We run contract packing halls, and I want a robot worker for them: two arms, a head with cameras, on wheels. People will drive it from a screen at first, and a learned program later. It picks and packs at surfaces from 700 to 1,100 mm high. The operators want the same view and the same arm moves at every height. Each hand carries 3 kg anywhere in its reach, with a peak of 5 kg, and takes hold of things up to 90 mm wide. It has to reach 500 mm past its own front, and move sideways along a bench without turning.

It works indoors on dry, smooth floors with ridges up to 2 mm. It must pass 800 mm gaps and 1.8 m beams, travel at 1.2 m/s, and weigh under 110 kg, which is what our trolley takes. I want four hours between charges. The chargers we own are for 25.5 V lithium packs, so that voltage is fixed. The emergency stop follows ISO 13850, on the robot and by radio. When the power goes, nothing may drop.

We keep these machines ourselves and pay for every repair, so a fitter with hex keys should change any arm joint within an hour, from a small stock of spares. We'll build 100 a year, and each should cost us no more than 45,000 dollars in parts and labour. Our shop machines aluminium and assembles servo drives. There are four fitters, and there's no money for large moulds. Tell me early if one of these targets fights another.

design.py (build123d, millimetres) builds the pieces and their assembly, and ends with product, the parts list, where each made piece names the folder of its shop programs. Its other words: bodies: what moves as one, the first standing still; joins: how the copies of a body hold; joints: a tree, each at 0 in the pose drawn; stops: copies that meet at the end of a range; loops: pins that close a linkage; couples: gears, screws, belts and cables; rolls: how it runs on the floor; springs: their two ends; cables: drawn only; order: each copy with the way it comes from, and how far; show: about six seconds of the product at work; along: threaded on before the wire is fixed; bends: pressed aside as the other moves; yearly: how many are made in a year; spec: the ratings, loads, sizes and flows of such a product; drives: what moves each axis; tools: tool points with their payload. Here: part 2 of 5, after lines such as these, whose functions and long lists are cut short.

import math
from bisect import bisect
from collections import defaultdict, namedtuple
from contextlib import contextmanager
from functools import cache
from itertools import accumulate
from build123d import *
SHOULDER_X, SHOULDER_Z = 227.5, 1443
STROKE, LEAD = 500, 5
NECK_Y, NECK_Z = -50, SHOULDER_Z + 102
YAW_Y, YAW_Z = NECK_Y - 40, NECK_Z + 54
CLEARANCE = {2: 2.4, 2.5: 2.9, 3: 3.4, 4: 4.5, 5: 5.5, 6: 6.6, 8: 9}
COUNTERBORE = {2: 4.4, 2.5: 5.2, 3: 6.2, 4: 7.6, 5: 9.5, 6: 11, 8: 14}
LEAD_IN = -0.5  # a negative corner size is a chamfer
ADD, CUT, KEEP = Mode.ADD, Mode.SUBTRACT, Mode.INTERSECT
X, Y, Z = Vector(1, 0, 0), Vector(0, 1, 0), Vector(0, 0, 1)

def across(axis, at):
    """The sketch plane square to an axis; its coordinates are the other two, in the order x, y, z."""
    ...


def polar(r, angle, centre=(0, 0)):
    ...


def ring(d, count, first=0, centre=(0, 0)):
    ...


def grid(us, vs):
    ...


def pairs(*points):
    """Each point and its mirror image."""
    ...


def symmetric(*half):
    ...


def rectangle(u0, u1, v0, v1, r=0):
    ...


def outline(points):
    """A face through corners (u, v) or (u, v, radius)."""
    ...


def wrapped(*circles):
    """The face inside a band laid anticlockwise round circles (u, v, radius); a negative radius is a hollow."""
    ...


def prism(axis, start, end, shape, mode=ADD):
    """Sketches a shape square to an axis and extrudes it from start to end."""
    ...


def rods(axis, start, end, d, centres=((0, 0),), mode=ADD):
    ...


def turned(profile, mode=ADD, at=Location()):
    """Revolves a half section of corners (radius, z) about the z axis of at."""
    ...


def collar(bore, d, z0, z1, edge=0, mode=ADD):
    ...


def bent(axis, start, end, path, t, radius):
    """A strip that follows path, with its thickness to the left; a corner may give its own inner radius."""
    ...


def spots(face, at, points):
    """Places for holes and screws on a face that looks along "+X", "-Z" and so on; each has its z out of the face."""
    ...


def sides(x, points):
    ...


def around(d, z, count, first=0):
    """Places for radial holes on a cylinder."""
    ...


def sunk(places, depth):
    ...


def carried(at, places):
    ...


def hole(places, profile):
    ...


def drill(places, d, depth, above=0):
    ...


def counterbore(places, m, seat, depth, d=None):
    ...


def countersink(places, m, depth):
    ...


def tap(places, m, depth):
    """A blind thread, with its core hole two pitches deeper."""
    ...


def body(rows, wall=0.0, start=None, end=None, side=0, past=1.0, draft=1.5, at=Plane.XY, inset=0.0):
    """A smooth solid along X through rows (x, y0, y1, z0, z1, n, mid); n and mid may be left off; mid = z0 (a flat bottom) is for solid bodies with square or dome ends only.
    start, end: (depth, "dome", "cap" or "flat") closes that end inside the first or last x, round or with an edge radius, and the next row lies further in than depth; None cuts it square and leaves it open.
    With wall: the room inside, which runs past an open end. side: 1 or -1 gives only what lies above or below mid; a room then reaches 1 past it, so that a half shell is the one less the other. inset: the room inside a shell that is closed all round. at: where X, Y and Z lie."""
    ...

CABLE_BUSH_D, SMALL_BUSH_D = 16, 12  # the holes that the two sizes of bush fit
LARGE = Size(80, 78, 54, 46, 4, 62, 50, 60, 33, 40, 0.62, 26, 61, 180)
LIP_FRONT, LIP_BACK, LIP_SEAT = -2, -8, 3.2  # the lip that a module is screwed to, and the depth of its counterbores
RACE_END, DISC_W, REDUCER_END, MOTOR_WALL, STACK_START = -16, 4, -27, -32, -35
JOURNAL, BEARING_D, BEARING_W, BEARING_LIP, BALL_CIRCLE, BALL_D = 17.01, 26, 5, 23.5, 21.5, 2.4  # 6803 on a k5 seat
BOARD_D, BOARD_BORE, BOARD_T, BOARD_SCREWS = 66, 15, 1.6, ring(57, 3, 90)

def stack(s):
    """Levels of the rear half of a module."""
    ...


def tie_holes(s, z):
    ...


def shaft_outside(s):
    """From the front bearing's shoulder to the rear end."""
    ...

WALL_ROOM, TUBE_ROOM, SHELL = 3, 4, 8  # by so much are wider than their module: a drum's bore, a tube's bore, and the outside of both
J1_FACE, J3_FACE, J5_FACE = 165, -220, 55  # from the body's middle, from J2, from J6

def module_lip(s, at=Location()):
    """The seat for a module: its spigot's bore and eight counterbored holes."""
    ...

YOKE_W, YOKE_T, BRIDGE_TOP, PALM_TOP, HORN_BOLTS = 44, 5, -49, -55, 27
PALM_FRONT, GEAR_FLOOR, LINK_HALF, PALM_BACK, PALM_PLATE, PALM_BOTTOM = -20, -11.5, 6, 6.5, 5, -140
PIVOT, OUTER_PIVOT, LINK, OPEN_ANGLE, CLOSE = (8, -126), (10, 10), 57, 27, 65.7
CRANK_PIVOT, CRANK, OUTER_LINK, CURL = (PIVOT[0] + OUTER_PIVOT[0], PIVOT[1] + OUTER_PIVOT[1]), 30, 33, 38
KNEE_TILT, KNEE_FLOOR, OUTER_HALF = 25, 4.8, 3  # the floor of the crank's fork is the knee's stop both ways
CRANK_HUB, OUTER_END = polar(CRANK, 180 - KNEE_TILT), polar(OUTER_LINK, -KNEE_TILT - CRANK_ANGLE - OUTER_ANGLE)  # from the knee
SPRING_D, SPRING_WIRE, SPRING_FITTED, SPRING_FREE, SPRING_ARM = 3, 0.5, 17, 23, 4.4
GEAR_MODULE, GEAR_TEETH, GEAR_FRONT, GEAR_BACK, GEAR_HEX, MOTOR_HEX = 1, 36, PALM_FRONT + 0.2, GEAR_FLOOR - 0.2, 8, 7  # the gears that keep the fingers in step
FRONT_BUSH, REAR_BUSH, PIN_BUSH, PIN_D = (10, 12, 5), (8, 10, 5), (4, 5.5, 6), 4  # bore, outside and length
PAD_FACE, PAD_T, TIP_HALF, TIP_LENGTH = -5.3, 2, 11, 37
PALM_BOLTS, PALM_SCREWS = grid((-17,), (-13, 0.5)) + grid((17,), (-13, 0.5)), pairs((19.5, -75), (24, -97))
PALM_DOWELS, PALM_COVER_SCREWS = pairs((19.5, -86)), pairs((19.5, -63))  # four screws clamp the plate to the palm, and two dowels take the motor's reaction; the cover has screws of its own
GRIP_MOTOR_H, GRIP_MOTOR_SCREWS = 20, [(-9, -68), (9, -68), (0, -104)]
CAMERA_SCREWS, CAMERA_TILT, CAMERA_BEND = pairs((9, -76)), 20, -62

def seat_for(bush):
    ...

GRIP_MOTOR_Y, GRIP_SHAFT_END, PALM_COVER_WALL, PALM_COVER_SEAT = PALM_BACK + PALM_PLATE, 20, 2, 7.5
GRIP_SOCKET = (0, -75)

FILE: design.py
@cache
def make_grip_output():
    with BuildPart() as output:
        rods("Z", 0.5, 14, 16)
        prism("Z", 0.5, 10, ring((MOTOR_HEX + 0.03) / math.cos(math.pi / 6), 6), CUT)
    return output.part


@cache
def make_palm_cover():
    top = GRIP_MOTOR_Y + GRIP_MOTOR_H + 0.5
    shape = symmetric((24, PALM_TOP - 0.5), (24, -84, 12), (35, -99, 10), (34, -124, 10), (22, PALM_BOTTOM, 8))
    with BuildPart() as cover:
        prism("Y", GRIP_MOTOR_Y, top + PALM_COVER_WALL, shape)
        fillet(cover.edges().group_by(Axis.Y)[-1], 1.5)
        prism("Y", GRIP_MOTOR_Y, top, symmetric((14.6, -59, 3), (17, -103, 3), (31.5, -105, 3), (31, -123, 7), (20.5, PALM_BOTTOM + 2.5, 6)), CUT)
        rods("Y", GRIP_MOTOR_Y, GRIP_MOTOR_Y + 4, COUNTERBORE[3], PALM_SCREWS, CUT)  # clears the heads of the plate's screws
        counterbore(spots("+Y", top + PALM_COVER_WALL, PALM_COVER_SCREWS), 3, top + PALM_COVER_WALL - GRIP_MOTOR_Y - PALM_COVER_SEAT, 30)
        rods("Y", top, top + PALM_COVER_WALL, 10, [GRIP_SOCKET], CUT)
    return cover.part


def gear_face(module, teeth, backlash=0.06):
    """Involute teeth of 20 degrees, one of them on +x."""
    pitch = module * teeth / 2
    base, root = pitch * math.cos(math.radians(20)), pitch - 1.25 * module
    involute = lambda r: math.tan(a := math.acos(min(base / r, 1))) - a
    half = lambda r: math.degrees((math.pi * module / 2 - backlash) / (2 * pitch) + involute(pitch) - involute(r))
    radii = [root, *(base + (pitch + module - base) * k / 4 for k in range(5))]
    flank = [(r, half(r)) for r in radii]
    return outline([polar(r, 360 * k / teeth + a) for k in range(teeth) for r, a in [(r, -a) for r, a in flank] + flank[::-1]])


@cache
def finger_shaft_blank(driven):
    """Along z, which is the hand's y."""
    front, rear, end = FRONT_BUSH[0] / 2 - 0.01, REAR_BUSH[0] / 2 - 0.01, GRIP_SHAFT_END if driven else GRIP_MOTOR_Y - 0.5
    tip = GEAR_MODULE * (GEAR_TEETH + 2) / 2
    with BuildPart() as shaft:
        turned([(0, GEAR_FRONT), (tip, GEAR_FRONT), (tip, GEAR_BACK), (front, GEAR_BACK), (front, PALM_BACK - 0.1), (rear, PALM_BACK - 0.1), (rear, end, -0.3), (0, end)])
    return shaft.part


def hex_turn(driven):
    """The two gears are half a tooth apart."""
    return 0 if driven else 180 / GEAR_TEETH


@cache
def finger_shaft_milled(driven):
    with BuildPart() as shaft:
        add(finger_shaft_blank(driven))
        for size, z0, z1 in [(GEAR_HEX, -LINK_HALF, PALM_BACK)] + [(MOTOR_HEX, GRIP_MOTOR_Y + 0.5, GRIP_SHAFT_END)] * driven:
            prism("Z", z0, z1, outline(ring(20, 6)) - outline(ring(size / math.cos(math.pi / 6), 6, hex_turn(driven))), CUT)
    return shaft.part


@cache
def make_finger_shaft(driven):
    with BuildPart() as shaft:
        add(finger_shaft_milled(driven))
        prism("Z", GEAR_FRONT, GEAR_BACK, outline(ring(50, 6)) - gear_face(GEAR_MODULE, GEAR_TEETH), CUT)
    return shaft.part


@cache
def make_inner_link():
    with BuildPart() as link:
        prism("Z", -LINK_HALF, LINK_HALF, wrapped((0, 0, 4.6), (LINK, 0, 4.6)))
        rods("Z", -LINK_HALF, LINK_HALF, seat_for(PIN_BUSH), [(0, 0), (LINK, 0)], CUT)
    return link.part


def spring_place():
    """The floor of the spring's hole, from the knee; z points at the outer link's heel, which is square to it at half the curl."""
    lean = math.radians(CURL / 2)
    reach = (KNEE_FLOOR - (SPRING_ARM - SPRING_D / 2) * math.sin(lean)) / math.cos(lean) + SPRING_FITTED
    return Rot(0, 0, -CURL / 2) * Pos(-reach, SPRING_ARM) * Rot(0, 90, 0)


@cache
def make_finger_crank(broached=True):
    with BuildPart() as crank:  # from the knee, with x square to the floor of its fork
        prism("Z", -LINK_HALF, LINK_HALF, wrapped((*CRANK_HUB, 7), (0, 0, 7.5)))
        prism("X", -KNEE_FLOOR, 10, rectangle(-15, 15, -OUTER_HALF - 0.1, OUTER_HALF + 0.1), CUT)
        rods("Z", -LINK_HALF, LINK_HALF, PIN_D - 0.02, mode=CUT)
        drill([spring_place()], SPRING_D + 0.2, 0, above=SPRING_FITTED)
        if broached:
            prism("Z", -LINK_HALF, LINK_HALF, ring((GEAR_HEX + 0.03) / math.cos(math.pi / 6), 6, -KNEE_TILT, CRANK_HUB), CUT)
        else:
            rods("Z", -LINK_HALF, LINK_HALF, GEAR_HEX - 0.1, [CRANK_HUB], CUT)
    return crank.part


@cache
def make_outer_link():
    crown = polar((6 - KNEE_FLOOR) / math.cos(math.radians(CURL / 2)), -CURL / 2)
    toe = polar(6, 90 - CURL, polar(KNEE_FLOOR - 1, 180 - CURL))
    with BuildPart() as link:  # in the crank's frame; its heel has two flats, CURL apart, that rock onto the fork's floor
        prism("Z", -OUTER_HALF, OUTER_HALF, wrapped((*crown, 6), (1 - KNEE_FLOOR, -5, 1), (*OUTER_END, 4.4), (0, 0, 5), (*toe, 1)))
        rods("Z", -OUTER_HALF, OUTER_HALF, seat_for(PIN_BUSH), [(0, 0), OUTER_END], CUT)
    return link.part


@cache
def make_finger_tip():
    face = PAD_FACE + PAD_T
    with BuildPart() as tip:  # from the inner link's pin; x outward, y up
        prism("Z", -TIP_HALF, TIP_HALF, [(face, -TIP_LENGTH), (4, -TIP_LENGTH, 3), (OUTER_PIVOT[0] + 6, -10, 12), (OUTER_PIVOT[0] + 6, OUTER_PIVOT[1] + 5, 5), (OUTER_PIVOT[0] - 2, OUTER_PIVOT[1] + 5, 5),
                                         (PAD_FACE + 0.6, 4, 4), (PAD_FACE + 0.6, -7), (face, -9.5, 5.5)])
        prism("X", -10, 25, rectangle(-7, 25, -LINK_HALF - 0.2, LINK_HALF + 0.2), CUT)
        rods("Z", -TIP_HALF, TIP_HALF, PIN_D - 0.02, [(0, 0), OUTER_PIVOT], CUT)
    return tip.part


@cache
def make_finger_pad():
    with BuildPart() as pad:
        prism("Z", 0, PAD_T, rectangle(-TIP_HALF, TIP_HALF, -TIP_LENGTH, -11, 2))
    return pad.part


CAMERA_MOUNT_T, WRIST_CAMERA = 3, (42, 42, 23)


def camera_place():
    """The middle of the wrist camera's back, which hangs under the mount and looks toward the finger tips."""
    return Pos(0, PALM_FRONT - CAMERA_MOUNT_T, CAMERA_BEND) * Rot(CAMERA_TILT, 0, 0) * Pos(0, -34, 0)


def camera_holes():
    return spots("+Z", 0, pairs((10, 0)))


@cache
def make_camera_mount():
    y = PALM_FRONT - CAMERA_MOUNT_T
    with BuildPart() as mount:
        bent("X", -21, 21, [polar(52, 180 + CAMERA_TILT, (y, CAMERA_BEND)), (y, CAMERA_BEND), (y, -83)], CAMERA_MOUNT_T, 4)
        drill(spots("-Y", y, CAMERA_SCREWS), CLEARANCE[3], CAMERA_MOUNT_T)
        drill(carried(camera_place(), sunk(camera_holes(), -CAMERA_MOUNT_T)), CLEARANCE[3], CAMERA_MOUNT_T)
    return mount.part


@cache
def make_wrist_camera():
    w, l, h = WRIST_CAMERA
    with BuildPart() as camera:
        prism("Z", 0, -h, rectangle(-w / 2, w / 2, -l / 2, l / 2, 8))
        rods("Z", -h, 1 - h, 11, pairs((9, 0)), CUT)
        drill(camera_holes(), 3, 6)
    return camera.part


# ---------------------------------------------------------------- head and neck
HEAD_FRONT, HEAD_SPLIT, HEAD_WALL, EYE_Z, EYE_BASE = -150, -114, 2.4, 1593, 63
HEAD_ROWS = [(y, -half, half, z0, z1, (5, 3.2), 1590) for y, half, z0, z1 in (
    (HEAD_FRONT, 89, 1546, 1622), (-138, 92, 1542, 1623), (-118, 93, 1541, 1623), (-85, 91, 1542, 1622), (-52, 84, 1548, 1620), (-8, 76, 1554, 1617))]
HEAD_ENDS = dict(start=(3.5, "flat"), end=(34, "dome"), draft=0, at=Plane((0, 0, 0), x_dir=Y, z_dir=Z))
FACE_T, FACE_HALF, FACE_Z = 2, 82, (1555, 1617)
STEREO, FRAME_T, FRAME_Z = (125, 27, 31), 3, YAW_Z + 2
FRAME_FACE, CAMERA_LEAD = HEAD_SPLIT - 4, (-54, 1588)
LIGHT, LIGHT_AT, LIGHT_TURN = (36, 5, 5), (91.2, -91, 1600), 4.5  # length, height and depth of the bar on each side; the middle of its face
LIGHT_LEAD, LIGHT_LOOP = 10, 25  # a light's lead runs straight so far from each end, and between them lies in a loop that the yaw draws out
STEREO_SCREWS, FRONT_BOSSES, REAR_BOSSES, REAR_SEAT = pairs((40, 1588)), pairs((76, 1590)), pairs((58, 1576)), 9
PITCH_SERVO, YAW_SERVO = (33.5, 58.5, 44, 13.75), (28.5, 46.5, 34, 11.25)  # width, height, depth, from the axis to the near end; inside the neck and the head
PITCH_HORN, YAW_HORN, HORN_RISE, CHEEK_T = (26, 6, 2.5, 22, 4, 45), (20.5, 6, 2, 16, 4, 45), 2, 3.5
PITCH_FEET, YAW_FEET = grid((-12, 12), (NECK_Y - 10, NECK_Y + 10)), grid((-6, 16), (YAW_Y - 10, YAW_Y + 10))
PITCH_BASE, YAW_BASE = NECK_Z + PITCH_SERVO[3] - PITCH_SERVO[1], YAW_Z - YAW_SERVO[2]


@cache
def head_body(wall=0):
    return body(HEAD_ROWS, wall, **HEAD_ENDS)


def face_shape(grow=0):
    return symmetric((FACE_HALF + grow, FACE_Z[0] - grow, 34), (FACE_HALF + grow, FACE_Z[1] + grow, 26))


@cache
def make_head_front():
    with BuildPart() as shell:
        add(head_body())
        add(split(head_body(HEAD_WALL), across("Y", HEAD_FRONT + 4.5), Keep.BOTTOM, mode=Mode.PRIVATE), mode=CUT)
        prism("Y", HEAD_SPLIT, 20, rectangle(-120, 120, 1500, 1650), CUT)
        rods("Y", HEAD_FRONT + 3, FRAME_FACE, 8, FRONT_BOSSES)
        prism("Y", HEAD_FRONT - 1, HEAD_FRONT + FACE_T, face_shape(0.2), CUT)
        prism("Y", HEAD_FRONT, HEAD_FRONT + 5, rectangle(-46, 46, EYE_Z - 12, EYE_Z + 12, 11), CUT)
        drill(spots("+Y", FRAME_FACE, FRONT_BOSSES), 2.3, 10)
    return shell.part


def light_places():
    return [Plane((side * LIGHT_AT[0], *LIGHT_AT[1:]), x_dir=(*polar(1, 90 + side * LIGHT_TURN), 0), z_dir=(*polar(side, side * LIGHT_TURN), 0)).location for side in (1, -1)]


@cache
def make_head_light():
    length, height, depth = LIGHT
    with BuildPart() as light:
        prism("Z", -depth, 0, rectangle(-length / 2, length / 2, -height / 2, height / 2, 2))
    return light.part


@cache
def make_head_rear():
    seat = FRAME_FACE + FRAME_T
    with BuildPart() as shell:
        add(head_body(HEAD_WALL))
        rods("Y", seat, 0, 11, REAR_BOSSES, CUT)
        room = shell.part
        add(head_body(), mode=Mode.REPLACE)
        add(room, mode=CUT)
        prism("Y", HEAD_SPLIT + 0.2, -170, rectangle(-120, 120, 1500, 1650), CUT)
        rods("Y", seat, HEAD_SPLIT + 1, 11, REAR_BOSSES)
        prism("Y", -130, 20, rectangle(-48, 48, 1500, 1572, 12), CUT)  # for the neck
        prism("X", -43, 43, [(-26, 1579), (-12, 1569), (-26, 1567)], CUT)  # squares off the notch's edge
        with BuildSketch(*(Plane(place) for place in sunk(light_places(), LIGHT[2] + 1))):
            RectangleRounded(LIGHT[0] + 0.2, LIGHT[1] + 0.2, 2.1)
        extrude(amount=LIGHT[2] + 4, mode=CUT)
        counterbore(spots("+Y", 0, REAR_BOSSES), 3, -seat - REAR_SEAT, -seat, d=7)
    return shell.part


@cache
def make_face():
    with BuildPart() as face:
        prism("Y", HEAD_FRONT, HEAD_FRONT + FACE_T, face_shape())
        rods("Y", HEAD_FRONT, HEAD_FRONT + FACE_T, 18, pairs((EYE_BASE / 2, EYE_Z)), CUT)
    return face.part


@cache
def make_stereo_camera():
    w, d, h = STEREO
    with BuildPart() as camera:
        prism("Y", FRAME_FACE, FRAME_FACE - d, rectangle(-w / 2, w / 2, EYE_Z - h / 2, EYE_Z + h / 2, 10))
        rods("Y", FRAME_FACE - d, HEAD_FRONT + 1.5, 17, pairs((EYE_BASE / 2, EYE_Z)))
        drill(spots("+Y", FRAME_FACE, STEREO_SCREWS), 3, 6)
    return camera.part


@cache
def make_lens():
    with BuildPart() as lens:
        turned([(0, 0), (4.5, 0), (4.5, 0.4), (2.5, 1), (0, 1.2)])
    return lens.part


@cache
def make_head_frame():
    with BuildPart() as frame:
        bent("X", -81, 81, [(FRAME_FACE + FRAME_T, 1571), (FRAME_FACE + FRAME_T, FRAME_Z), (YAW_Y + 15, FRAME_Z)], FRAME_T, 4)
        prism("Y", FRAME_FACE - 1, 0, symmetric((73, 1571, 3), (81, 1585, 3), (81, 1595), (25, 1595), (25, 1610)), KEEP)
        rods("Z", FRAME_Z, FRAME_Z + FRAME_T, CLEARANCE[2], ring(YAW_HORN[3], 4, 45, (0, YAW_Y)), CUT)
        for d, points in ((CLEARANCE[3], STEREO_SCREWS + FRONT_BOSSES), (3, REAR_BOSSES)):
            rods("Y", FRAME_FACE, FRAME_FACE + FRAME_T, d, points, CUT)
        prism("Y", FRAME_FACE, FRAME_FACE + FRAME_T, wrapped(*((CAMERA_LEAD[0] + x, CAMERA_LEAD[1], 3.6) for x in (-3.5, 3.5))), CUT)  # for a USB-C plug
    return frame.part

@cache
def make_pitch_servo():
    w, h, d, top = PITCH_SERVO
    with BuildPart() as case:
        prism("X", -d / 2, d / 2, rectangle(NECK_Y - w / 2, NECK_Y + w / 2, PITCH_BASE, NECK_Z + top, 3))
        for way in (1, -1):
            rods("X", way * d / 2, way * (d / 2 + HORN_RISE - PITCH_HORN[1]), PITCH_HORN[0] + 0.1, [(NECK_Y, NECK_Z)], CUT)
        drill(spots("-Z", PITCH_BASE, PITCH_FEET), 2.5, 6)
    return case.part


@cache
def make_yaw_servo():
    w, h, d, top = YAW_SERVO
    with BuildPart() as case:
        prism("Z", YAW_BASE, YAW_Z, rectangle(-top, h - top, YAW_Y - w / 2, YAW_Y + w / 2, 3))
        rods("Z", YAW_Z, FRAME_Z - YAW_HORN[1], YAW_HORN[0] + 0.1, [(0, YAW_Y)], CUT)
        drill(spots("-Z", YAW_BASE, YAW_FEET), 2.5, 6)
    return case.part


CHEEK_X, SHELF_T = PITCH_SERVO[2] / 2 + HORN_RISE, 3.5
IDLER_X = -CHEEK_X - 0.4  # the bracket is so much wider than the servo; its screws draw the floating idler out to it


@cache
def make_neck_bracket():
    with BuildPart() as bracket:
        prism("X", IDLER_X - CHEEK_T, CHEEK_X + CHEEK_T, wrapped((NECK_Y, NECK_Z, 14.5), (YAW_Y + 16, YAW_BASE, 0), (YAW_Y - 15, YAW_BASE, 0), (YAW_Y - 15, YAW_BASE - SHELF_T, 0)))
        prism("Z", NECK_Z - 20, YAW_BASE - SHELF_T, rectangle(IDLER_X, CHEEK_X, -120, 0), CUT)
        prism("Z", NECK_Z, YAW_BASE, rectangle(IDLER_X, CHEEK_X, YAW_Y + 16, 0, 3.5), CUT)
        rods("X", -40, 40, CLEARANCE[2.5], ring(PITCH_HORN[3], 4, 45, (NECK_Y, NECK_Z)), CUT)
        rods("Z", YAW_BASE - SHELF_T, YAW_BASE, CLEARANCE[2.5], YAW_FEET, CUT)
    return bracket.part


# ---------------------------------------------------------------- torso
TORSO_WALL, TORSO_BACK, SHOULDER_HOLE = 3, 96, LARGE.d + SHELL + 2
TORSO_ROWS = [(z, -half, half, -back, front, (2.7, 6), 0) for z, half, back, front in (
    (1164, 96, 90, 68), (1257, 121, TORSO_BACK, 85), (1307, 138, TORSO_BACK, 93), (1357, 148, TORSO_BACK, 98), (1410, 153, TORSO_BACK, 99), (1452, 150, TORSO_BACK, 95), (1526, 136, TORSO_BACK, 87))]
TORSO_ENDS = dict(start=(45, "cap"), end=(44, "cap"), draft=1, at=Plane((0, 0, 0), x_dir=Z, z_dir=-Y))
BACK_Y, BACK_T, BACK_BOTTOM, BACK_TOP = 74, 10, 1228, 1482
MOUNT_X, MOUNT_LEG, MOUNT_HALF = 88, 25, 28
MOUNT_BOLTS, MOUNT_DOWELS = ([(MOUNT_X + MOUNT_LEG / 2, SHOULDER_Z + side * z) for side in (-1, 1)] for z in (8, 21))
MOUNT_GROOVE = (-9, 2, 0.8)  # the ring round the shoulder: its inner edge, width and depth
MOUNT_DOWEL_D = 6  # the dowels take the moment of an arm that is held out sideways
CHEST_BOSSES, WAIST_BOSSES, COVER_BOSSES = pairs((70, 1492), (98, 1275)), pairs((70, 1218)), pairs((74, 1395), (36, 1285))
WAIST_Z, SEAM, BOSS_SEAT = 1255, 0.3, 3.8  # the back is two covers
CHEST_EDGE = -2 * SEAM  # the covers bear on the chest's ribs, and not on its trimmed edge
CHEST_RIB_T, CHEST_RIB_H, BOSS_PILOT = 10, 4, (6.5, 2)  # three ribs are glued into the formed chest; the covers' bosses enter their ends
BOSS_PLAY, BOSS_HOLE = 0.8, 3.6  # a pilot's room in its socket and an ISO 273 coarse hole for its screw take up the spans of two printed pieces
RIB_X, RIB_W, RIB_Z = 43.5, 7, (1312, 1433)
RIB_SCREWS = grid((-RIB_X, RIB_X), (1322, 1355, 1390, 1423))
ANCHOR_SCREWS, ANCHOR_Z, TRUNK_WINDOW = pairs((25, 1238)), (1153, 1268), (1243, 1277)
NECK_MOUNT_T, NECK_BOLTS, COLLAR_SCREWS = 8, pairs((16, BACK_Y + BACK_T / 2)), pairs((34, -22))
COLLAR_HALF, COLLAR_FRONT, COLLAR_TOP = 57, -76, 1523
HUB_BOARD, HUB_BOARD_Z, SPACER_H = (76, 84), 1385, 6
HUB_BOARD_HOLES = grid((-32, 32), (-37, 37))
HUB_SOCKETS = {"plus": (12, -30), "minus": (-6, -30), "bus": (0, 16), "left": (31, -10), "right": (-31, -10), "head": (14, 35), "cameras": (-14, 35)}
USB_HUB, USB_HUB_Z = (50, 26, 18), 1315


@cache
def torso_body(wall=0):
    return body(TORSO_ROWS, inset=wall, **TORSO_ENDS)


def torso_shell(bosses):
    """The closed shell with its bosses, each (from y, to y, diameter, centres), and the holes for the shoulders."""
    with BuildPart() as room:
        add(torso_body(TORSO_WALL))
        for boss in bosses:
            rods("Y", *boss, mode=CUT)
    add(torso_body())
    add(room.part, mode=CUT)
    rods("X", -170, 170, SHOULDER_HOLE, [(0, SHOULDER_Z)], CUT)


def chest_bosses(y):
    return spots("+Y", y, CHEST_BOSSES + WAIST_BOSSES)


@cache
def chest_openings():
    """For the shoulders and the neck."""
    with BuildPart() as openings:
        rods("X", -170, 170, SHOULDER_HOLE, [(0, SHOULDER_Z)])
        prism("Z", 1491, 1540, symmetric((COLLAR_HALF + 0.6, COLLAR_FRONT - 0.6, 36), (COLLAR_HALF + 2.4, 10)))
    return openings.part


@cache
def make_chest_shell():
    with BuildPart() as shell:
        add(torso_body())
        add(torso_body(TORSO_WALL), mode=CUT)
        add(chest_openings(), mode=CUT)
        prism("X", -200, 200, rectangle(-130, CHEST_EDGE, 1100, 1600), KEEP)
    return shell.part


@cache
def make_chest_rib(x, z):
    half, socket, depth = CHEST_RIB_T / 2, BOSS_PILOT[0] + BOSS_PLAY, BOSS_PILOT[1]
    with BuildPart() as room:
        prism("Z", z - half - 1, z + half + 1, rectangle(half - x, x - half, -130, 0))
        add(torso_body(TORSO_WALL + CHEST_RIB_H), mode=KEEP)
        split(bisect_by=across("Z", z + half - 1.2), keep=Keep.BOTTOM)
        extrude(room.faces().sort_by(Axis.Z)[-1], amount=2)  # leaves a land along the rib's upper edge
    with BuildPart() as rib:
        prism("Z", z - half, z + half, rectangle(-x - half, x + half, -130, -SEAM))
        add(torso_body(TORSO_WALL + 0.05), mode=KEEP)
        add(room.part, mode=CUT)
        hole(spots("+Y", -SEAM, pairs((x, z))), [(socket / 2, 0), (socket / 2, -depth - 0.3), (1.15, -depth - 0.3), (1.15, -15)])
    return rib.part


def boss_pilots(centres):
    rods("Y", -SEAM, -SEAM - BOSS_PILOT[1], BOSS_PILOT[0], centres)
    rods("Y", BOSS_SEAT, 130, 7.5, centres, CUT)
    rods("Y", BOSS_SEAT, -SEAM - BOSS_PILOT[1], BOSS_HOLE, centres, CUT)


def trunk_window():
    prism("Y", BACK_Y + 2, 130, rectangle(-32, 32, 1170, ANCHOR_Z[1] + 1, 2), CUT)


@cache
def make_rear_cover():
    back = BACK_Y + BACK_T
    with BuildPart() as cover:
        torso_shell([(-5, 120, 12, CHEST_BOSSES), (back, 120, 14, COVER_BOSSES)])
        prism("X", -200, 200, rectangle(-SEAM, 130, WAIST_Z, 1600), KEEP)
        prism("Y", back, 130, rectangle(-RIB_X - 5, RIB_X + 5, RIB_Z[0] - 2, RIB_Z[1] + 2, 3), CUT)
        trunk_window()
        boss_pilots(CHEST_BOSSES)
        counterbore(spots("+Y", 130, COVER_BOSSES), 4, 130 - back - 4, 130 - back, d=8.6)
    return cover.part


@cache
def make_waist_cover():
    with BuildPart() as cover:
        torso_shell([(-5, 120, 12, WAIST_BOSSES)])
        prism("X", -200, 200, rectangle(-SEAM, 130, 1100, WAIST_Z - SEAM), KEEP)
        trunk_window()
        boss_pilots(WAIST_BOSSES)
    return cover.part


def hub_board_place():
    return Plane((0, BACK_Y - SPACER_H, HUB_BOARD_Z), x_dir=X, z_dir=-Y).location


def usb_hub_place():
    return Plane((0, BACK_Y, USB_HUB_Z), x_dir=X, z_dir=-Y).location


@cache
def make_back_plate():
    side, back = MOUNT_X + MOUNT_LEG, BACK_Y + BACK_T
    with BuildPart() as plate:
        prism("Y", BACK_Y, back, symmetric((40, BACK_BOTTOM, 6), (54, 1310, 30), (side, SHOULDER_Z - MOUNT_HALF - 8, 8), (side, SHOULDER_Z + MOUNT_HALF, 4), (40, SHOULDER_Z + MOUNT_HALF, 6), (28, BACK_TOP, 3)))
        for window in (rectangle(-17, 17, *TRUNK_WINDOW, 6), rectangle(-22, 22, 1335, 1440, 10)):
            prism("Y", BACK_Y, back, window, CUT)
        counterbore(spots("+Y", back, pairs(*MOUNT_BOLTS)), 6, 6, BACK_T)
        rods("Y", BACK_Y, back, CLEARANCE[4], RIB_SCREWS + ANCHOR_SCREWS, CUT)
        rods("Y", BACK_Y, back, MOUNT_DOWEL_D + 0.02, pairs(*MOUNT_DOWELS), CUT)
        rods("Y", BACK_Y, back, 4, COVER_BOSSES, CUT)
        drill(carried(hub_board_place(), spots("+Z", -SPACER_H, HUB_BOARD_HOLES)) + carried(usb_hub_place(), unit_holes(USB_HUB, 0)), 3, BACK_T)
        tap(spots("+Z", BACK_TOP, NECK_BOLTS), 5, 12)
    return plate.part


def mount_holes(points):
    return spots("+Y", BACK_Y, [(z - SHOULDER_Z, x - J1_FACE) for x, z in points])


@cache
def make_shoulder_mount(grooved=True):
    inner, (edge, width, depth) = MOUNT_X - J1_FACE, MOUNT_GROOVE
    with BuildPart() as mount:  # in the frame of the J1 module, with its leg toward +y
        rods("Z", LIP_FRONT, inner, LARGE.d + SHELL)
        prism("Z", inner, inner + MOUNT_LEG, wrapped((0, 0, (LARGE.d + SHELL) / 2), (MOUNT_HALF, BACK_Y, 0), (-MOUNT_HALF, BACK_Y, 0)))
        rods("Z", LIP_BACK, inner, LARGE.d + WALL_ROOM, mode=CUT)
        module_lip(LARGE)
        if grooved:
            collar(LARGE.d + SHELL - 2 * depth, LARGE.d + SHELL + 2, edge, edge + width, mode=CUT)
        tap(mount_holes(MOUNT_BOLTS), 6, 14)
        seat, pilot = (MOUNT_DOWEL_D - 0.02) / 2, (MOUNT_DOWEL_D - 0.2) / 2
        hole(mount_holes(MOUNT_DOWELS), [(seat, 0), (seat, -BACK_T), (pilot, -BACK_T), (pilot, -BACK_T - 3)])
    return mount.part


@cache
def make_neck_mount():
    top = BACK_TOP + NECK_MOUNT_T
    with BuildPart() as mount:
        prism("Z", BACK_TOP, top, symmetric((22, NECK_Y - 17, 4), (41, -30, 8), (41, -14, 8), (25, 10, 20), (25, BACK_Y + BACK_T, 3)))
        prism("Z", top, PITCH_BASE, rectangle(-20, 20, NECK_Y - 15, NECK_Y + 15, 3))
        prism("Z", BACK_TOP, top, rectangle(-14, 14, -28, 40, 7), CUT)
        counterbore(spots("-Z", BACK_TOP, PITCH_FEET), 2.5, PITCH_BASE - BACK_TOP - 6, PITCH_BASE - BACK_TOP)
        counterbore(spots("+Z", top, NECK_BOLTS), 5, 4, NECK_MOUNT_T, d=8.8)
        rods("Z", BACK_TOP, top, CLEARANCE[3], COLLAR_SCREWS, CUT)
    return mount.part


@cache
def make_neck_collar():
    foot = BACK_TOP + NECK_MOUNT_T
    with BuildPart() as part:
        prism("Z", foot + 9, COLLAR_TOP, symmetric((COLLAR_HALF, COLLAR_FRONT, 36), (COLLAR_HALF, -0.5)))
        fillet(part.edges().group_by(Axis.Z)[-1].sort_by(Axis.Y)[:-1], 14)
        prism("Z", foot, COLLAR_TOP - 8, symmetric((COLLAR_HALF - 3, COLLAR_FRONT + 3, 33), (COLLAR_HALF - 3, -3.5)), CUT)
        rods("Z", foot, COLLAR_TOP - 7, 8, COLLAR_SCREWS)
        prism("Z", foot, COLLAR_TOP, rectangle(-CHEEK_X - 0.5, CHEEK_X + 0.5, NECK_Y - 17.5, -14, 3), CUT)
        drill(spots("-Z", foot, COLLAR_SCREWS), 2.3, 10)
    return part.part


@cache
def make_board(length, width, holes, peg=None):
    with BuildPart() as board:
        prism("Z", 0, BOARD_T, rectangle(-length / 2, length / 2, -width / 2, width / 2, 2))
        rods("Z", 0, BOARD_T, 3.2, holes, CUT)
        if peg:
            rods("Z", 0, BOARD_T, 2.4, [peg], CUT)
    return board.part


EAR_T = 2


def unit_holes(size, z=EAR_T):
    return spots("+Z", z, pairs((size[0] / 2 + 5, 0)))


@cache
def make_unit(size, fins=0):
    """A bought box with two ears for M3 screws."""
    l, w, h = size
    with BuildPart() as unit:
        prism("Z", 0, h, rectangle(-l / 2, l / 2, -w / 2, w / 2, 3))
        prism("Z", 0, EAR_T, rectangle(-l / 2 - 10, l / 2 + 10, -w / 3, w / 3, 3))
        drill(unit_holes(size), CLEARANCE[3], EAR_T)
        for k in range(fins):
            y = w * ((k + 1) / (fins + 1) - 0.5)
            prism("Z", h - 6, h, rectangle(-l / 2 + 6, l / 2 - 6, y - 2, y + 2), CUT)
    return unit.part


# ---------------------------------------------------------------- lift column
DECK_TOP, FOOT_T, COLUMN_TOP, TOP_T = 327, 15, 1518, 12
FOOT_TOP = DECK_TOP + FOOT_T
COLUMN_HALF, COLUMN_FRONT, COLUMN_BACK, LEDGE_Y, TROUGH_HALF, TROUGH_Y, MOUTH = 62.5, 115, 190, 157, 22, 182, 49
SCREW_Y, COLUMN_BOLTS = 155, pairs((55.5, 122.5), (55, 182))
RAW_LEDGE, RAW_TROUGH, GROOVE_Y = LEDGE_Y - 2, TROUGH_Y - 1, (158, 164)  # as extruded: the seats of both rails and of the screw's support are milled in one set-up
NIPPLE_WAY = (11.5, 184)  # half the width and the floor of the groove in which the ball nut's nipple travels
COLUMN_SECTION = symmetric((COLUMN_HALF, COLUMN_BACK, 3), (COLUMN_HALF, GROOVE_Y[1], 0.5), (COLUMN_HALF - 2, GROOVE_Y[1] - 1, 0.5), (COLUMN_HALF - 2, GROOVE_Y[0] + 1, 0.5), (COLUMN_HALF, GROOVE_Y[0], 0.5),
                           (COLUMN_HALF, COLUMN_FRONT, 1), (MOUTH, COLUMN_FRONT, 1), (MOUTH, 130, 1), (59, 130, 2), (59, RAW_LEDGE, 1), (TROUGH_HALF, RAW_LEDGE, 0.5), (TROUGH_HALF, RAW_TROUGH, 0.5),
                           (NIPPLE_WAY[0], RAW_TROUGH, 0.5), (*NIPPLE_WAY, 1))
COLUMN_DOWELS, COLUMN_DOWEL_D, COLUMN_DOWEL_H = pairs((45, 160)), 4, 8
COLUMN_CHAMBER = [(25.5, 165, 2), (59, 165, 2), (59, 174, 2), (47.5, 174, 2), (47.5, 186.5, 2), (25.5, 186.5, 2)]
STRIP_T, STRIP_X, COVER_HALF, COVER_FRONT, SEAL_T = 3, 48, 39, 98, 0.8
STRIP_SCREWS = [(53.5, z) for z in (415, 465, 565, 665, 766, 892, 942, 992, 1118, 1268, 1418)]
COVER_STRIP_SCREWS = pairs((22, DECK_TOP + FOOT_T / 2), (20, COLUMN_TOP + TOP_T / 2))
RAIL_X, RAIL_W, RAIL_Z, RAIL_LENGTH, RAIL_HOLES = 30, 15, 730, 785, [32.5 + 60 * k for k in range(13)]  # HGR15; no block leaves it, even with the buffers crushed flat
BLOCK_H, BLOCK_Z, BLOCK_HOLES = 28, (1290, 1455), grid((-13, 13), (-13, 13))  # HGH15CA
BLOCK_LENGTH, BLOCK_STEEL, BLOCK_PORT = 61, 39.4, (6, 24.5)  # over its plastic end caps, and of its steel body; the grease port in a cap's side, under the block's top and from its middle
SLIDER_T, SLIDER_Z = 12, (1255, 1490)
SLIDER_BACK = LEDGE_Y - BLOCK_H
NUT_Z, NUT_H, NUT_BRACKET_BOLTS = 1350, 44, grid((-15, 15), (1374, 1386))
NUT_D, NUT_BODY, NUT_CIRCLE = 28, 40, 38  # SFU1605
NUT_FLANGE, NUT_FLANGE_T, NUT_PORT = 48, 10, 22.5  # the grease port in the flange's rim looks so many degrees aside of the rear
NUT_BOLTS = ring(NUT_CIRCLE, 4, 45, (0, SCREW_Y))
# For greasing, the lift is run until a nipple stands behind one of three plugged holes: one in each side of the column for the blocks, one in its back for the nut
GREASE_Z, GREASE_D, GREASE_SIDE_Y, GREASE_REAR_X, PLUG_DEPTH, NIPPLE_H, NIPPLE_THREAD = 1200, 10, 138, 13, 3.2, 3, 4
SUPPORT_Z, SUPPORT_H, SUPPORT_BOLTS = 388, 30, grid((-15, 15), (395, 411))
TOP_SEAT = 26.02  # 6000, whose outer ring floats as the screw warms up
BUFFER_H, BUFFER_AT, OVERTRAVEL = 20, (35, 123), 8  # the controller keeps to the stroke; TRIP beyond it a limit switch stops the drive, and at OVERTRAVEL the buffers begin
SWITCH_W, SWITCH_X, SWITCH_HOLES, SWITCH_LEAD = 10, 53.5, (-13, -28), (54, 143)
TRIP, SWITCH_SLOT = 2, 3  # each switch is set in its slots
SWITCH_Z = (BLOCK_Z[1] + BLOCK_STEEL / 2 + TRIP, BLOCK_Z[0] - STROKE - BLOCK_STEEL / 2 - TRIP)  # where each senses the end of a rail block's steel body
STOP_TOP, STOP_H = SLIDER_Z[0] - STROKE - OVERTRAVEL - BUFFER_H, 30
STOP_BOLTS = [(BUFFER_AT[0], STOP_TOP - z) for z in (14, 24)]
BRACE_Y, BRACE_T, BRACE_TOP, BRACE_TOE, BRACE_BOLTS, BRACE_FEET = 182, 15, 680, 104, (500, 620), (76, 94)
FOOT_HALF, FOOT_Y, FOOT_BOLTS = 106, (107, 212), pairs((90, 124), (88, 201))
LIFT_FACE, LIFT_PILOT, LIFT_BOLTS, STUB_D = -15, 36, ring(50, 4, 0), 10
FOOT_COLLAR_SCREWS = [(y, DECK_TOP + 9) for y in (142, 165)]
CHAIN_W, CHAIN_T, CHAIN_PITCH, CHAIN_R, CHAIN_Y, CHAIN_LOOP, CHAIN_END = 35, 16, 20, 28, 102, 335, 365  # its links are drawn as two runs
CHAIN_FIXED, CHAIN_SPLIT, CHAIN_EAR = CHAIN_Y - 2 * CHAIN_R - CHAIN_T / 2, ANCHOR_Z[0] - 28 * CHAIN_PITCH, 3
CHAIN_TOP_SCREWS, CHAIN_END_SCREWS, CHAIN_BRACKET_SCREWS = pairs((25, CHAIN_Y)), pairs((24, CHAIN_END - 8)), pairs((18, CHAIN_FIXED - 17))


def rail_holes():
    return spots("-Y", LEDGE_Y, [(x, RAIL_Z + z) for x in (RAIL_X, -RAIL_X) for z in RAIL_HOLES])


def brace_holes(side):
    return spots("+X" if side > 0 else "-X", side * COLUMN_HALF, [(BRACE_Y, z) for z in BRACE_BOLTS])


def switch_holes(y):
    return spots("-Y", y, [(SWITCH_X, z + down) for z in SWITCH_Z for down in SWITCH_HOLES])


def column_dowels():
    return spots("-Z", FOOT_TOP, COLUMN_DOWELS), spots("+Z", COLUMN_TOP, COLUMN_DOWELS)


def grease_holes():
    return sides(COLUMN_HALF, [(GREASE_SIDE_Y, GREASE_Z)]) + spots("+Y", COLUMN_BACK, [(GREASE_REAR_X, GREASE_Z)])


def block_ports():
    return sides(16.5, [(BLOCK_PORT[0] - BLOCK_H, BLOCK_PORT[1])])


def nut_port():
    return around(NUT_FLANGE - 1, -NUT_FLANGE_T / 2, 1, 90 - NUT_PORT)


@cache
def column_blank(milled):
    shoulder = RAIL_X + RAIL_W / 2  # the left rail lies against its shoulder, and the slider sets the right one
    with BuildPart() as column:
        prism("Z", FOOT_TOP, COLUMN_TOP, COLUMN_SECTION)
        for side in (1, -1):
            prism("Z", FOOT_TOP, COLUMN_TOP, [(side * x, y, r) for x, y, r in COLUMN_CHAMBER], CUT)
        if milled:
            prism("Y", RAW_LEDGE, LEDGE_Y, rectangle(-shoulder - 0.5, shoulder, RAIL_Z - 6, COLUMN_TOP + 10, 5.5), CUT)
            prism("Y", RAW_TROUGH, TROUGH_Y, rectangle(-21, 21, SUPPORT_Z - 6, SUPPORT_Z + SUPPORT_H + 6, 5.5), CUT)
    return column.part


@cache
def make_column():
    with BuildPart() as column:
        add(column_blank(milled=True))
        tap(brace_holes(1) + brace_holes(-1), 5, 10)
        tap(spots("-Z", FOOT_TOP, COLUMN_BOLTS), 8, 21)
        tap(spots("+Z", COLUMN_TOP, COLUMN_BOLTS), 6, 16)
        drill(sum(column_dowels(), []), COLUMN_DOWEL_D - 0.02, COLUMN_DOWEL_H + 2)
        tap(spots("-Y", COLUMN_FRONT, pairs(*STRIP_SCREWS)), 3, 7)
        drill(rail_holes(), 4, 8)
        drill(spots("-Y", RAW_LEDGE, pairs(*STOP_BOLTS)), 5, 10)
        drill(switch_holes(RAW_LEDGE), 3, 10)
        drill(switch_holes(COLUMN_FRONT), 6.5, 15)  # for the driver, under the face strip
        countersink(spots("+Y", COLUMN_BACK, SUPPORT_BOLTS), 5, COLUMN_BACK - TROUGH_Y)
        drill(grease_holes(), GREASE_D, COLUMN_BACK - RAW_TROUGH)
    return column.part


@cache
def make_blanking_plug():
    r = GREASE_D / 2 + 0.1
    with BuildPart() as plug:  # its flange bears on z = 0
        turned([(0, 1), (r + 1.4, 1, 0.6), (r + 1.4, 0), (r, 0), (r, -PLUG_DEPTH, LEAD_IN), (0, -PLUG_DEPTH)])
    return plug.part


@cache
def make_grease_nipple(m):
    with BuildPart() as nipple:  # DIN 3405, flush type, for a pointed nozzle; its head bears on z = 0
        prism("Z", 0, NIPPLE_H, ring((m + 1) / math.cos(math.pi / 6), 6))
        rods("Z", 0, -NIPPLE_THREAD, m)
        turned([(0, NIPPLE_H), (m / 2, NIPPLE_H), (0.75, 1.5), (0, 1.5)], CUT)
    return nipple.part


@cache
def make_limit_switch():
    with BuildPart() as switch:  # senses sideways at z = 0
        prism("Z", -36, 4, rectangle(-SWITCH_W / 2, SWITCH_W / 2, -SWITCH_W, 0, -1.2))
        with BuildSketch(across("Y", 0)):
            with Locations(*((0, z) for z in SWITCH_HOLES)):
                SlotOverall(CLEARANCE[3] + SWITCH_SLOT, CLEARANCE[3], rotation=90)
        extrude(amount=SWITCH_W, mode=CUT)
    return switch.part


@cache
def make_face_strip():
    with BuildPart() as strip:
        prism("Y", COLUMN_FRONT - STRIP_T, COLUMN_FRONT, rectangle(STRIP_X, COLUMN_HALF, FOOT_TOP, COLUMN_TOP + TOP_T))
        rods("Y", COLUMN_FRONT - STRIP_T, COLUMN_FRONT, CLEARANCE[3], STRIP_SCREWS, CUT)
    return strip.part


@cache
def make_cover_strip():
    with BuildPart() as strip:  # its flanges keep it from bowing, and guide the chain
        bent("Z", DECK_TOP + 1, COLUMN_TOP + TOP_T, symmetric((COVER_HALF, COVER_FRONT), (COVER_HALF, COLUMN_FRONT)), STRIP_T, 4)
        rods("Y", COLUMN_FRONT - STRIP_T, COLUMN_FRONT, CLEARANCE[3], COVER_STRIP_SCREWS, CUT)
    return strip.part


@cache
def make_lip_seal(side):
    foot, root = (side * COVER_HALF, COVER_FRONT + 1), (side * COVER_HALF, 107)
    shut, aside = (side * (STRIP_X - SEAL_T), COLUMN_FRONT - STRIP_T), (side * COVER_HALF, COLUMN_FRONT)
    with BuildPart() as seal:  # closes the slot; the slider's rib folds it back
        for z0, z1, path in ((FOOT_TOP, RIB_Z[0] - 6, [foot, root, shut]), (RIB_Z[0] - 6, RIB_Z[1] + 6, [foot, aside]), (RIB_Z[1] + 6, COLUMN_TOP, [foot, root, shut])):
            bent("Z", z0, z1, path[::-side], SEAL_T, 0.5)
    return seal.part


@cache
def make_column_top():
    with BuildPart() as top:
        prism("Z", COLUMN_TOP, COLUMN_TOP + TOP_T, symmetric((COLUMN_HALF, COLUMN_FRONT), (COLUMN_HALF, COLUMN_BACK, 3)))
        turned([(0, 0), (TOP_SEAT / 2 + 0.5, 0), (TOP_SEAT / 2, 0.5), (TOP_SEAT / 2, 9.5), (0, 9.5)], CUT, Pos(0, SCREW_Y, COLUMN_TOP))
        counterbore(spots("+Z", COLUMN_TOP + TOP_T, COLUMN_BOLTS), 6, 6.5, TOP_T)
        rods("Z", COLUMN_TOP, COLUMN_TOP + TOP_T, COLUMN_DOWEL_D + 0.02, COLUMN_DOWELS, CUT)
        rods("Z", COLUMN_TOP, COLUMN_TOP + TOP_T, 5, pairs(BUFFER_AT), CUT)
        tap(spots("-Y", COLUMN_FRONT, COVER_STRIP_SCREWS[2:]), 3, 7)
    return top.part


@cache
def make_column_foot():
    with BuildPart() as foot:
        prism("Z", DECK_TOP, FOOT_TOP, symmetric((40, COLUMN_FRONT, 5.5), (46, FOOT_Y[0], 3), (FOOT_HALF, FOOT_Y[0], 8), (FOOT_HALF, FOOT_Y[1], 8)))
        turned([(0, 0), (LIFT_PILOT / 2 + 0.5, 0), (LIFT_PILOT / 2, 0.5), (LIFT_PILOT / 2, FOOT_T), (0, FOOT_T)], CUT, Pos(0, SCREW_Y, DECK_TOP))
        counterbore(spots("-Z", DECK_TOP, COLUMN_BOLTS), 8, 8.5, FOOT_T)
        counterbore(spots("-Z", DECK_TOP, pairs(*((x, BRACE_Y) for x in BRACE_FEET))), 6, 7, FOOT_T)
        counterbore(carried(Pos(0, SCREW_Y, 0), spots("+Z", FOOT_TOP, LIFT_BOLTS)), 4, 6, FOOT_T)
        rods("Z", DECK_TOP, FOOT_TOP, CLEARANCE[8], FOOT_BOLTS, CUT)
        rods("Z", DECK_TOP, FOOT_TOP, COLUMN_DOWEL_D + 0.02, COLUMN_DOWELS, CUT)
        rods("Z", DECK_TOP, FOOT_TOP, SMALL_BUSH_D, [SWITCH_LEAD], CUT)
        tap(spots("-Y", COLUMN_FRONT, COVER_STRIP_SCREWS[:2]), 3, 7)
        tap(spots("+X", FOOT_HALF, FOOT_COLLAR_SCREWS) + spots("-X", -FOOT_HALF, FOOT_COLLAR_SCREWS), 3, 7)
    return foot.part


@cache
def make_brace():
    with BuildPart() as brace:  # its straight side is x = 0
        prism("Y", -BRACE_T / 2, BRACE_T / 2, [(0, FOOT_TOP), (BRACE_TOE - COLUMN_HALF, FOOT_TOP), (BRACE_TOE - COLUMN_HALF - 3, 400), (4, BRACE_TOP), (0, BRACE_TOP)])
        counterbore(spots("+X", 40, [(0, z) for z in BRACE_BOLTS]), 5, 36, 40)
        tap(spots("-Z", FOOT_TOP, [(x - COLUMN_HALF, 0) for x in BRACE_FEET]), 6, 14)
    return brace.part


FOOT_COLLAR_HALF, FOOT_COLLAR_Y, FOOT_COLLAR_Z, FOOT_COLLAR_STEP = 109.5, (6, 216), (330, 410), 354


@cache
def make_foot_collar():
    (front, back), (bottom, top), w = FOOT_COLLAR_Y, FOOT_COLLAR_Z, 3
    skirt = lambda i: symmetric((FOOT_COLLAR_HALF - i, front + 14 + i, 24 - i), (FOOT_COLLAR_HALF - i, back - i, 8 - i))
    tower = lambda i: symmetric((42 - i / 2, front + i, 12 - i), (84 - i / 2, 62 + i, 16), (FOOT_COLLAR_HALF - 1 - i, 74 + i / 2, 10 - i), (FOOT_COLLAR_HALF - 1 - i, back - 1 - i, 8 - i))
    with BuildPart() as part:
        prism("Z", bottom, top, tower(0))
        fillet(part.edges().group_by(Axis.Z)[-1], 3)
        with BuildPart(mode=Mode.PRIVATE) as plinth:
            prism("Z", bottom, FOOT_COLLAR_STEP, skirt(0))
            fillet(plinth.edges().group_by(Axis.Z)[-1], 4)
        add(plinth.part)
        rods("Z", FOOT_COLLAR_STEP - 3, top - 4, 5, pairs(*((42 + 42 * t, front + 56 * t + 1) for t in (0.33, 0.55, 0.77))))  # ribs
        prism("Z", bottom, top - w, tower(w), CUT)
        prism("Z", bottom, FOOT_COLLAR_STEP - w, skirt(w + 0.5), CUT)
        prism("Z", bottom, FOOT_TOP + 9, rectangle(-FOOT_HALF, FOOT_HALF, FOOT_Y[0] - 0.5, FOOT_Y[1] + 0.5, 6), CUT)
        near, far = BRACE_Y - BRACE_T / 2 - 1, COLUMN_BACK + 1
        prism("Z", top - 10, top, symmetric((MOUTH, BACK_Y + BACK_T - 1), (MOUTH, 109), (COLUMN_HALF + 1, 109), (COLUMN_HALF + 1, near), (101.5, near), (101.5, far)), CUT)
        rods("X", -120, 120, CLEARANCE[3], FOOT_COLLAR_SCREWS, CUT)
    return part.part


@cache
def make_rail():
    with BuildPart() as rail:
        prism("Z", 0, RAIL_LENGTH, symmetric((7.5, 0), (7.5, -4.5), (5.5, -6.5), (5.5, -9), (7.5, -11), (7.5, -15, -1)))
        counterbore(spots("-Y", -15, [(0, z) for z in RAIL_HOLES]), 4, 5.3, 15)
    return rail.part


@cache
def make_rail_block():
    groove = symmetric((-7.53, -4.5), (-5.53, -6.5), (-5.53, -9), (-7.53, -11), (-7.53, -15.03))
    with BuildPart() as block:
        for length, half, height in ((BLOCK_STEEL, 17, BLOCK_H), (BLOCK_LENGTH, 16.5, BLOCK_H - 0.5)):
            prism("Z", -length / 2, length / 2, symmetric((half, -4.5), (half, -height, -1)) + groove)
        drill(spots("-Y", -BLOCK_H, BLOCK_HOLES), 4, 7)
        drill(block_ports(), 4, NIPPLE_THREAD + 1.5)  # the one toward the screw is blind
    return block.part


def block_screws():
    return spots("-Y", SLIDER_BACK - SLIDER_T, [(x + u, z + v) for x in (RAIL_X, -RAIL_X) for z in BLOCK_Z for u, v in BLOCK_HOLES])


@cache
def make_slider():
    front, half = SLIDER_BACK - SLIDER_T, MOUTH - 1
    with BuildPart() as slider:
        prism("Y", front, SLIDER_BACK, rectangle(-half, half, *SLIDER_Z, 2))
        for x in (RIB_X, -RIB_X):
            prism("Y", BACK_Y + BACK_T, front, rectangle(x - RIB_W / 2, x + RIB_W / 2, *RIB_Z, 3.4))
        counterbore(block_screws(), 4, 5, SLIDER_T)
        counterbore(spots("-Y", front, NUT_BRACKET_BOLTS), 5, 5.5, SLIDER_T)
        tap(spots("-Y", BACK_Y + BACK_T, RIB_SCREWS), 4, 12)
    return slider.part


@cache
def make_nut_bracket():
    with BuildPart() as bracket:
        prism("Z", NUT_Z, NUT_Z + NUT_H, rectangle(-21, 21, SLIDER_BACK, SCREW_Y + 22, 2))
        turned([(0, 0), (NUT_D / 2 + 0.5, 0), (NUT_D / 2, 0.5), (NUT_D / 2, NUT_H), (0, NUT_H)], CUT, Pos(0, SCREW_Y, NUT_Z))
        tap(spots("-Z", NUT_Z, NUT_BOLTS), 5, 12)
        tap(spots("-Y", SLIDER_BACK, NUT_BRACKET_BOLTS), 5, 11)
    return bracket.part


@cache
def make_ball_screw():
    with BuildPart() as screw:
        turned([(0, 360), (STUB_D / 2, 360, LEAD_IN), (STUB_D / 2, SUPPORT_Z + SUPPORT_H), (8, SUPPORT_Z + SUPPORT_H, -1), (8, COLUMN_TOP, -1.5), (5.005, COLUMN_TOP), (5.005, COLUMN_TOP + 8, LEAD_IN), (0, COLUMN_TOP + 8)])
    return screw.part


@cache
def make_ball_nut():
    with BuildPart() as nut:
        rods("Z", -NUT_FLANGE_T, 0, NUT_FLANGE)
        prism("Z", -NUT_FLANGE_T, 0, rectangle(-20, 20, -30, 30), KEEP)
        turned([(0, 0), (NUT_D / 2 - 0.02, 0), (NUT_D / 2 - 0.02, NUT_BODY, -1), (0, NUT_BODY)])
        rods("Z", -NUT_FLANGE_T, NUT_BODY, 16.06, mode=CUT)
        rods("Z", -NUT_FLANGE_T, 0, CLEARANCE[5], ring(NUT_CIRCLE, 4, 45) + ring(NUT_CIRCLE, 2, 90), CUT)
        hole(nut_port(), [(4.5, 1), (4.5, 0), (3, 0), (3, -NIPPLE_THREAD - 1.5)])
    return nut.part

@cache
def make_screw_support():
    with BuildPart() as support:
        prism("Z", SUPPORT_Z, SUPPORT_Z + SUPPORT_H, rectangle(-21, 21, SCREW_Y - 20, TROUGH_Y, -1.5))
        rods("Z", SUPPORT_Z, SUPPORT_Z + SUPPORT_H, 18.06, [(0, SCREW_Y)], CUT)
        rods("Z", SUPPORT_Z + 6, SUPPORT_Z + SUPPORT_H - 6, 26.06, [(0, SCREW_Y)], CUT)
        drill(spots("+Y", TROUGH_Y, SUPPORT_BOLTS), 5, 10)
    return support.part


@cache
def make_support_inner():
    with BuildPart() as inner:  # bearing pair, spacers and locknut
        collar(STUB_D, 18, -9, SUPPORT_H)
        collar(STUB_D, 26, 6.03, SUPPORT_H - 6.03)
        prism("Z", -9, -1, outline(rectangle(-10, 10, -10, 10, -2)) - Face(Wire.make_circle(6)))
    return inner.part


@cache
def make_lift_flange():
    s = LARGE
    with BuildPart() as flange:
        turned([(10, LIFT_FACE + 2), (LIFT_PILOT / 2 - 0.01, LIFT_FACE + 2, LEAD_IN), (LIFT_PILOT / 2 - 0.01, LIFT_FACE), (s.d / 2, LIFT_FACE, LEAD_IN), (s.d / 2, REDUCER_END, LEAD_IN),
                (s.spigot / 2, REDUCER_END, LEAD_IN), (s.spigot / 2, REDUCER_END + 2), (10, REDUCER_END + 2)])
        drill(tie_holes(s, REDUCER_END), 3, LIFT_FACE - REDUCER_END)
        drill(spots("+Z", LIFT_FACE, LIFT_BOLTS), 4, LIFT_FACE - REDUCER_END - 2)
    return flange.part


@cache
def make_lift_shaft():
    with BuildPart() as shaft:
        turned([(0, 14), (STUB_D / 2, 14, LEAD_IN), (STUB_D / 2, 2), (JOURNAL / 2 - 0.5, 2, LEAD_IN), (JOURNAL / 2 - 0.5, -25), (JOURNAL / 2, -26), *shaft_outside(LARGE), (0, stack(LARGE).shaft_end)])
    return shaft.part


COUPLING_SCREWS, COUPLING_SEAT = [(9, 5.5), (9, 24.5)], -3.5


@cache
def make_coupling():
    with BuildPart() as coupling:
        collar(STUB_D, 28, 0, 30, LEAD_IN)
        for z in (11, 14.5, 18):
            collar(22, 30, z, z + 1, mode=CUT)
        for z in (0, 18.5):
            prism("Z", z, z + 11.5, rectangle(0, 15, -0.6, 0.6), CUT)
        counterbore(spots("-Y", -14, COUPLING_SCREWS), 3, 14 + COUPLING_SEAT, 14)
        drill(spots("-Y", 0, COUPLING_SCREWS), 3, 14)
    return coupling.part


@cache
def make_buffer():
    with BuildPart() as buffer:
        turned([(0, -8), (2.5, -8, LEAD_IN), (2.5, 0), (6, 0), (5.5, BUFFER_H, 1.5), (0, BUFFER_H)])
    return buffer.part


@cache
def make_stop_block():
    with BuildPart() as block:
        prism("Z", STOP_TOP - STOP_H, STOP_TOP, rectangle(-10, 10, SLIDER_BACK - SLIDER_T, RAW_LEDGE))
        counterbore(spots("-Y", SLIDER_BACK - SLIDER_T, [(0, z) for x, z in STOP_BOLTS]), 5, 22, RAW_LEDGE - SLIDER_BACK + SLIDER_T, d=9)
        drill(spots("+Z", STOP_TOP, [(0, BUFFER_AT[1])]), 5, 10.5)
    return block.part


@cache
def make_chain_anchor():
    back, (bottom, top) = BACK_Y + BACK_T, ANCHOR_Z
    with BuildPart() as anchor:
        prism("Y", back, CHAIN_Y + CHAIN_T / 2, rectangle(-31, 31, bottom, top, 2))
        prism("Y", back, CHAIN_Y + CHAIN_T / 2 - 2, rectangle(-CHAIN_W / 2 - 0.5, CHAIN_W / 2 + 0.5, bottom + 13, top - 3, 5.5), CUT)
        prism("Y", CHAIN_Y - 6, CHAIN_Y + CHAIN_T / 2, rectangle(-14, 14, bottom - 6, bottom + 24, 5.5), CUT)
        tap(spots("-Y", back, ANCHOR_SCREWS), 4, 12)
        tap(spots("-Z", bottom, CHAIN_TOP_SCREWS), 3, 8)
    return anchor.part


def chain_links(path, links):
    """Side plates along their outer edge, with two cross bars and a hinge gap at each link."""
    half, t = CHAIN_W / 2, CHAIN_T / 2
    for x in (-half, half - 3.5):
        bent("X", x, x + 3.5, path, CHAIN_T, CHAIN_R - t)
    for start, mode, size, centres in ((1 - half, ADD, (1.4, 12), [(1.2 - t, 0), (t - 1.2, 0)]), (-half, CUT, (10, 1.2), [(-t, CHAIN_PITCH / 2 - 0.6)])):
        with BuildSketch(across("X", start)) as sketch:
            with Locations(*links):
                with Locations(*centres):
                    Rectangle(*size)
        extrude(sketch.sketch, amount=-2 * start, mode=mode)


def hanging_links(top, bottom):
    return [Pos(CHAIN_Y, z) for z in range(top - CHAIN_PITCH // 2, bottom, -CHAIN_PITCH)]


@cache
def make_chain_run():
    top, back = ANCHOR_Z[0], CHAIN_Y + CHAIN_T / 2
    with BuildPart() as chain:  # the links that never reach the loop
        chain_links([(back, CHAIN_SPLIT), (back, top)], hanging_links(top, CHAIN_SPLIT))
        for side in (1, -1):
            prism("Z", top - CHAIN_EAR, top, rectangle(side * (CHAIN_W / 2 - 1), side * 30, CHAIN_Y - 6, CHAIN_Y + 6))
        drill(spots("+Z", top, CHAIN_TOP_SCREWS), CLEARANCE[3], CHAIN_EAR)
    return chain.part


@cache
def make_chain_loop():
    back, bottom, centre = CHAIN_Y + CHAIN_T / 2, CHAIN_LOOP - CHAIN_R - CHAIN_T / 2, (CHAIN_Y - CHAIN_R, CHAIN_LOOP)
    with BuildPart() as chain:  # the links that roll through the loop, as they lie with the lift at the top
        chain_links([(CHAIN_FIXED, CHAIN_END), (CHAIN_FIXED, bottom), (back, bottom), (back, CHAIN_SPLIT)],
                    hanging_links(CHAIN_SPLIT, CHAIN_LOOP) + [Pos(*polar(CHAIN_R, -a, centre)) * Rot(0, 0, -a) for a in range(25, 180, 41)])
        for side in (1, -1):
            prism("Y", CHAIN_FIXED, CHAIN_FIXED + CHAIN_EAR, rectangle(side * (CHAIN_W / 2 - 1), side * 30, CHAIN_END - 15, CHAIN_END))
        drill(spots("-Y", CHAIN_FIXED, CHAIN_END_SCREWS), CLEARANCE[3], CHAIN_EAR)
    return chain.part


CHAIN_BRACKET_T = 3


@cache
def make_chain_bracket():
    with BuildPart() as bracket:
        bent("X", -30, 30, [(CHAIN_FIXED - 23, DECK_TOP), (CHAIN_FIXED, DECK_TOP), (CHAIN_FIXED, CHAIN_END)], CHAIN_BRACKET_T, 4)
        rods("Y", CHAIN_FIXED - CHAIN_BRACKET_T, CHAIN_FIXED, 3, CHAIN_END_SCREWS, CUT)
        rods("Z", DECK_TOP, DECK_TOP + CHAIN_BRACKET_T, CLEARANCE[3], CHAIN_BRACKET_SCREWS, CUT)
    return bracket.part


# ---------------------------------------------------------------- base
BASE_HALF, BASE_FRONT, BASE_REAR, BASE_R, PANEL_T = 302, -222, 380, 42, 1.5
SKIRT_BOTTOM, BAND_BOTTOM, BAND_TOP, DECK_COVER_T, DECK_EDGE_R = 30, 220, 316, 3, 14
NOSE_HALF, NOSE_R, WELL_Y, REAR_WELL_HALF, REAR_WELL_Y = 146, 28, -35, 110, 182
PLATE_T, FLOOR_Z, WHEEL_PLATE_Z = 6, 35, 222
FLOOR_TOP, WHEEL_PLATE_TOP, DECK_Z = FLOOR_Z + PLATE_T, WHEEL_PLATE_Z + PLATE_T, DECK_TOP - PLATE_T
FLOOR_POSTS = pairs((132, -203), (134, -10), (280, -10), (126, 165), (284, 330))
DECK_POSTS = pairs((200, -192), (270, -62), (64, 345), (258, 300))
# A pack lies close behind each front wheel, which shares the margin against tipping between the front and the sides of the wheels' triangle.
# It slides in from the side, under two straps and against the inner stop; the outer stop is set against it in its slots
BATTERY, BATTERY_PLUG_Z, STRAP_Y, STRAP_W, STRAP_T, STRAP_PLAY = (120, 168, 168), 131, (-25, 45), 30, 2, 1.2
LINING_T = 1.5  # felt, which the pack squeezes to the straps' play
BATTERIES = [Pos(side * 190, 60, FLOOR_TOP) * Rot(0, 0, -90 * side) for side in (1, -1)]
STRAP_SCREWS, BATTERY_STOP_SCREWS = pairs((BATTERY[0] / 2 + 16, 0)), pairs((35, BATTERY[1] / 2 + 15))
STRAPS, INNER_STOPS = [at * Pos(0, y, 0) for at in BATTERIES for y in STRAP_Y], [at * Rot(0, 0, 180) for at in BATTERIES]
SCANNERS, SCANNER_SCREWS, STOP_BUTTON, KEY_SWITCH = pairs((240, -150)), ring(64, 3, 90), (143, 280), (118, 325)
DECK_COVER_SCREWS, CASTERS, CASTER_SCREWS = pairs((215, 335), (265, 90)), pairs((188, 320)), pairs((26, 0))
CASTER_CLEAR, CASTER_BALL = 4, 19  # over the floor
POWER_BOARD, POWER_BOARD_AT = (180, 130), Pos(0, -105, FLOOR_TOP + SPACER_H)
POWER_BOARD_HOLES, TRUNK_FUSE = grid((-84, 0, 84), (-59, 59)), (74, 17)
OUTLETS = ("left wheel", "left steering", "lift", "chopper", "rear steering", "rear wheel", "right steering", "right wheel")
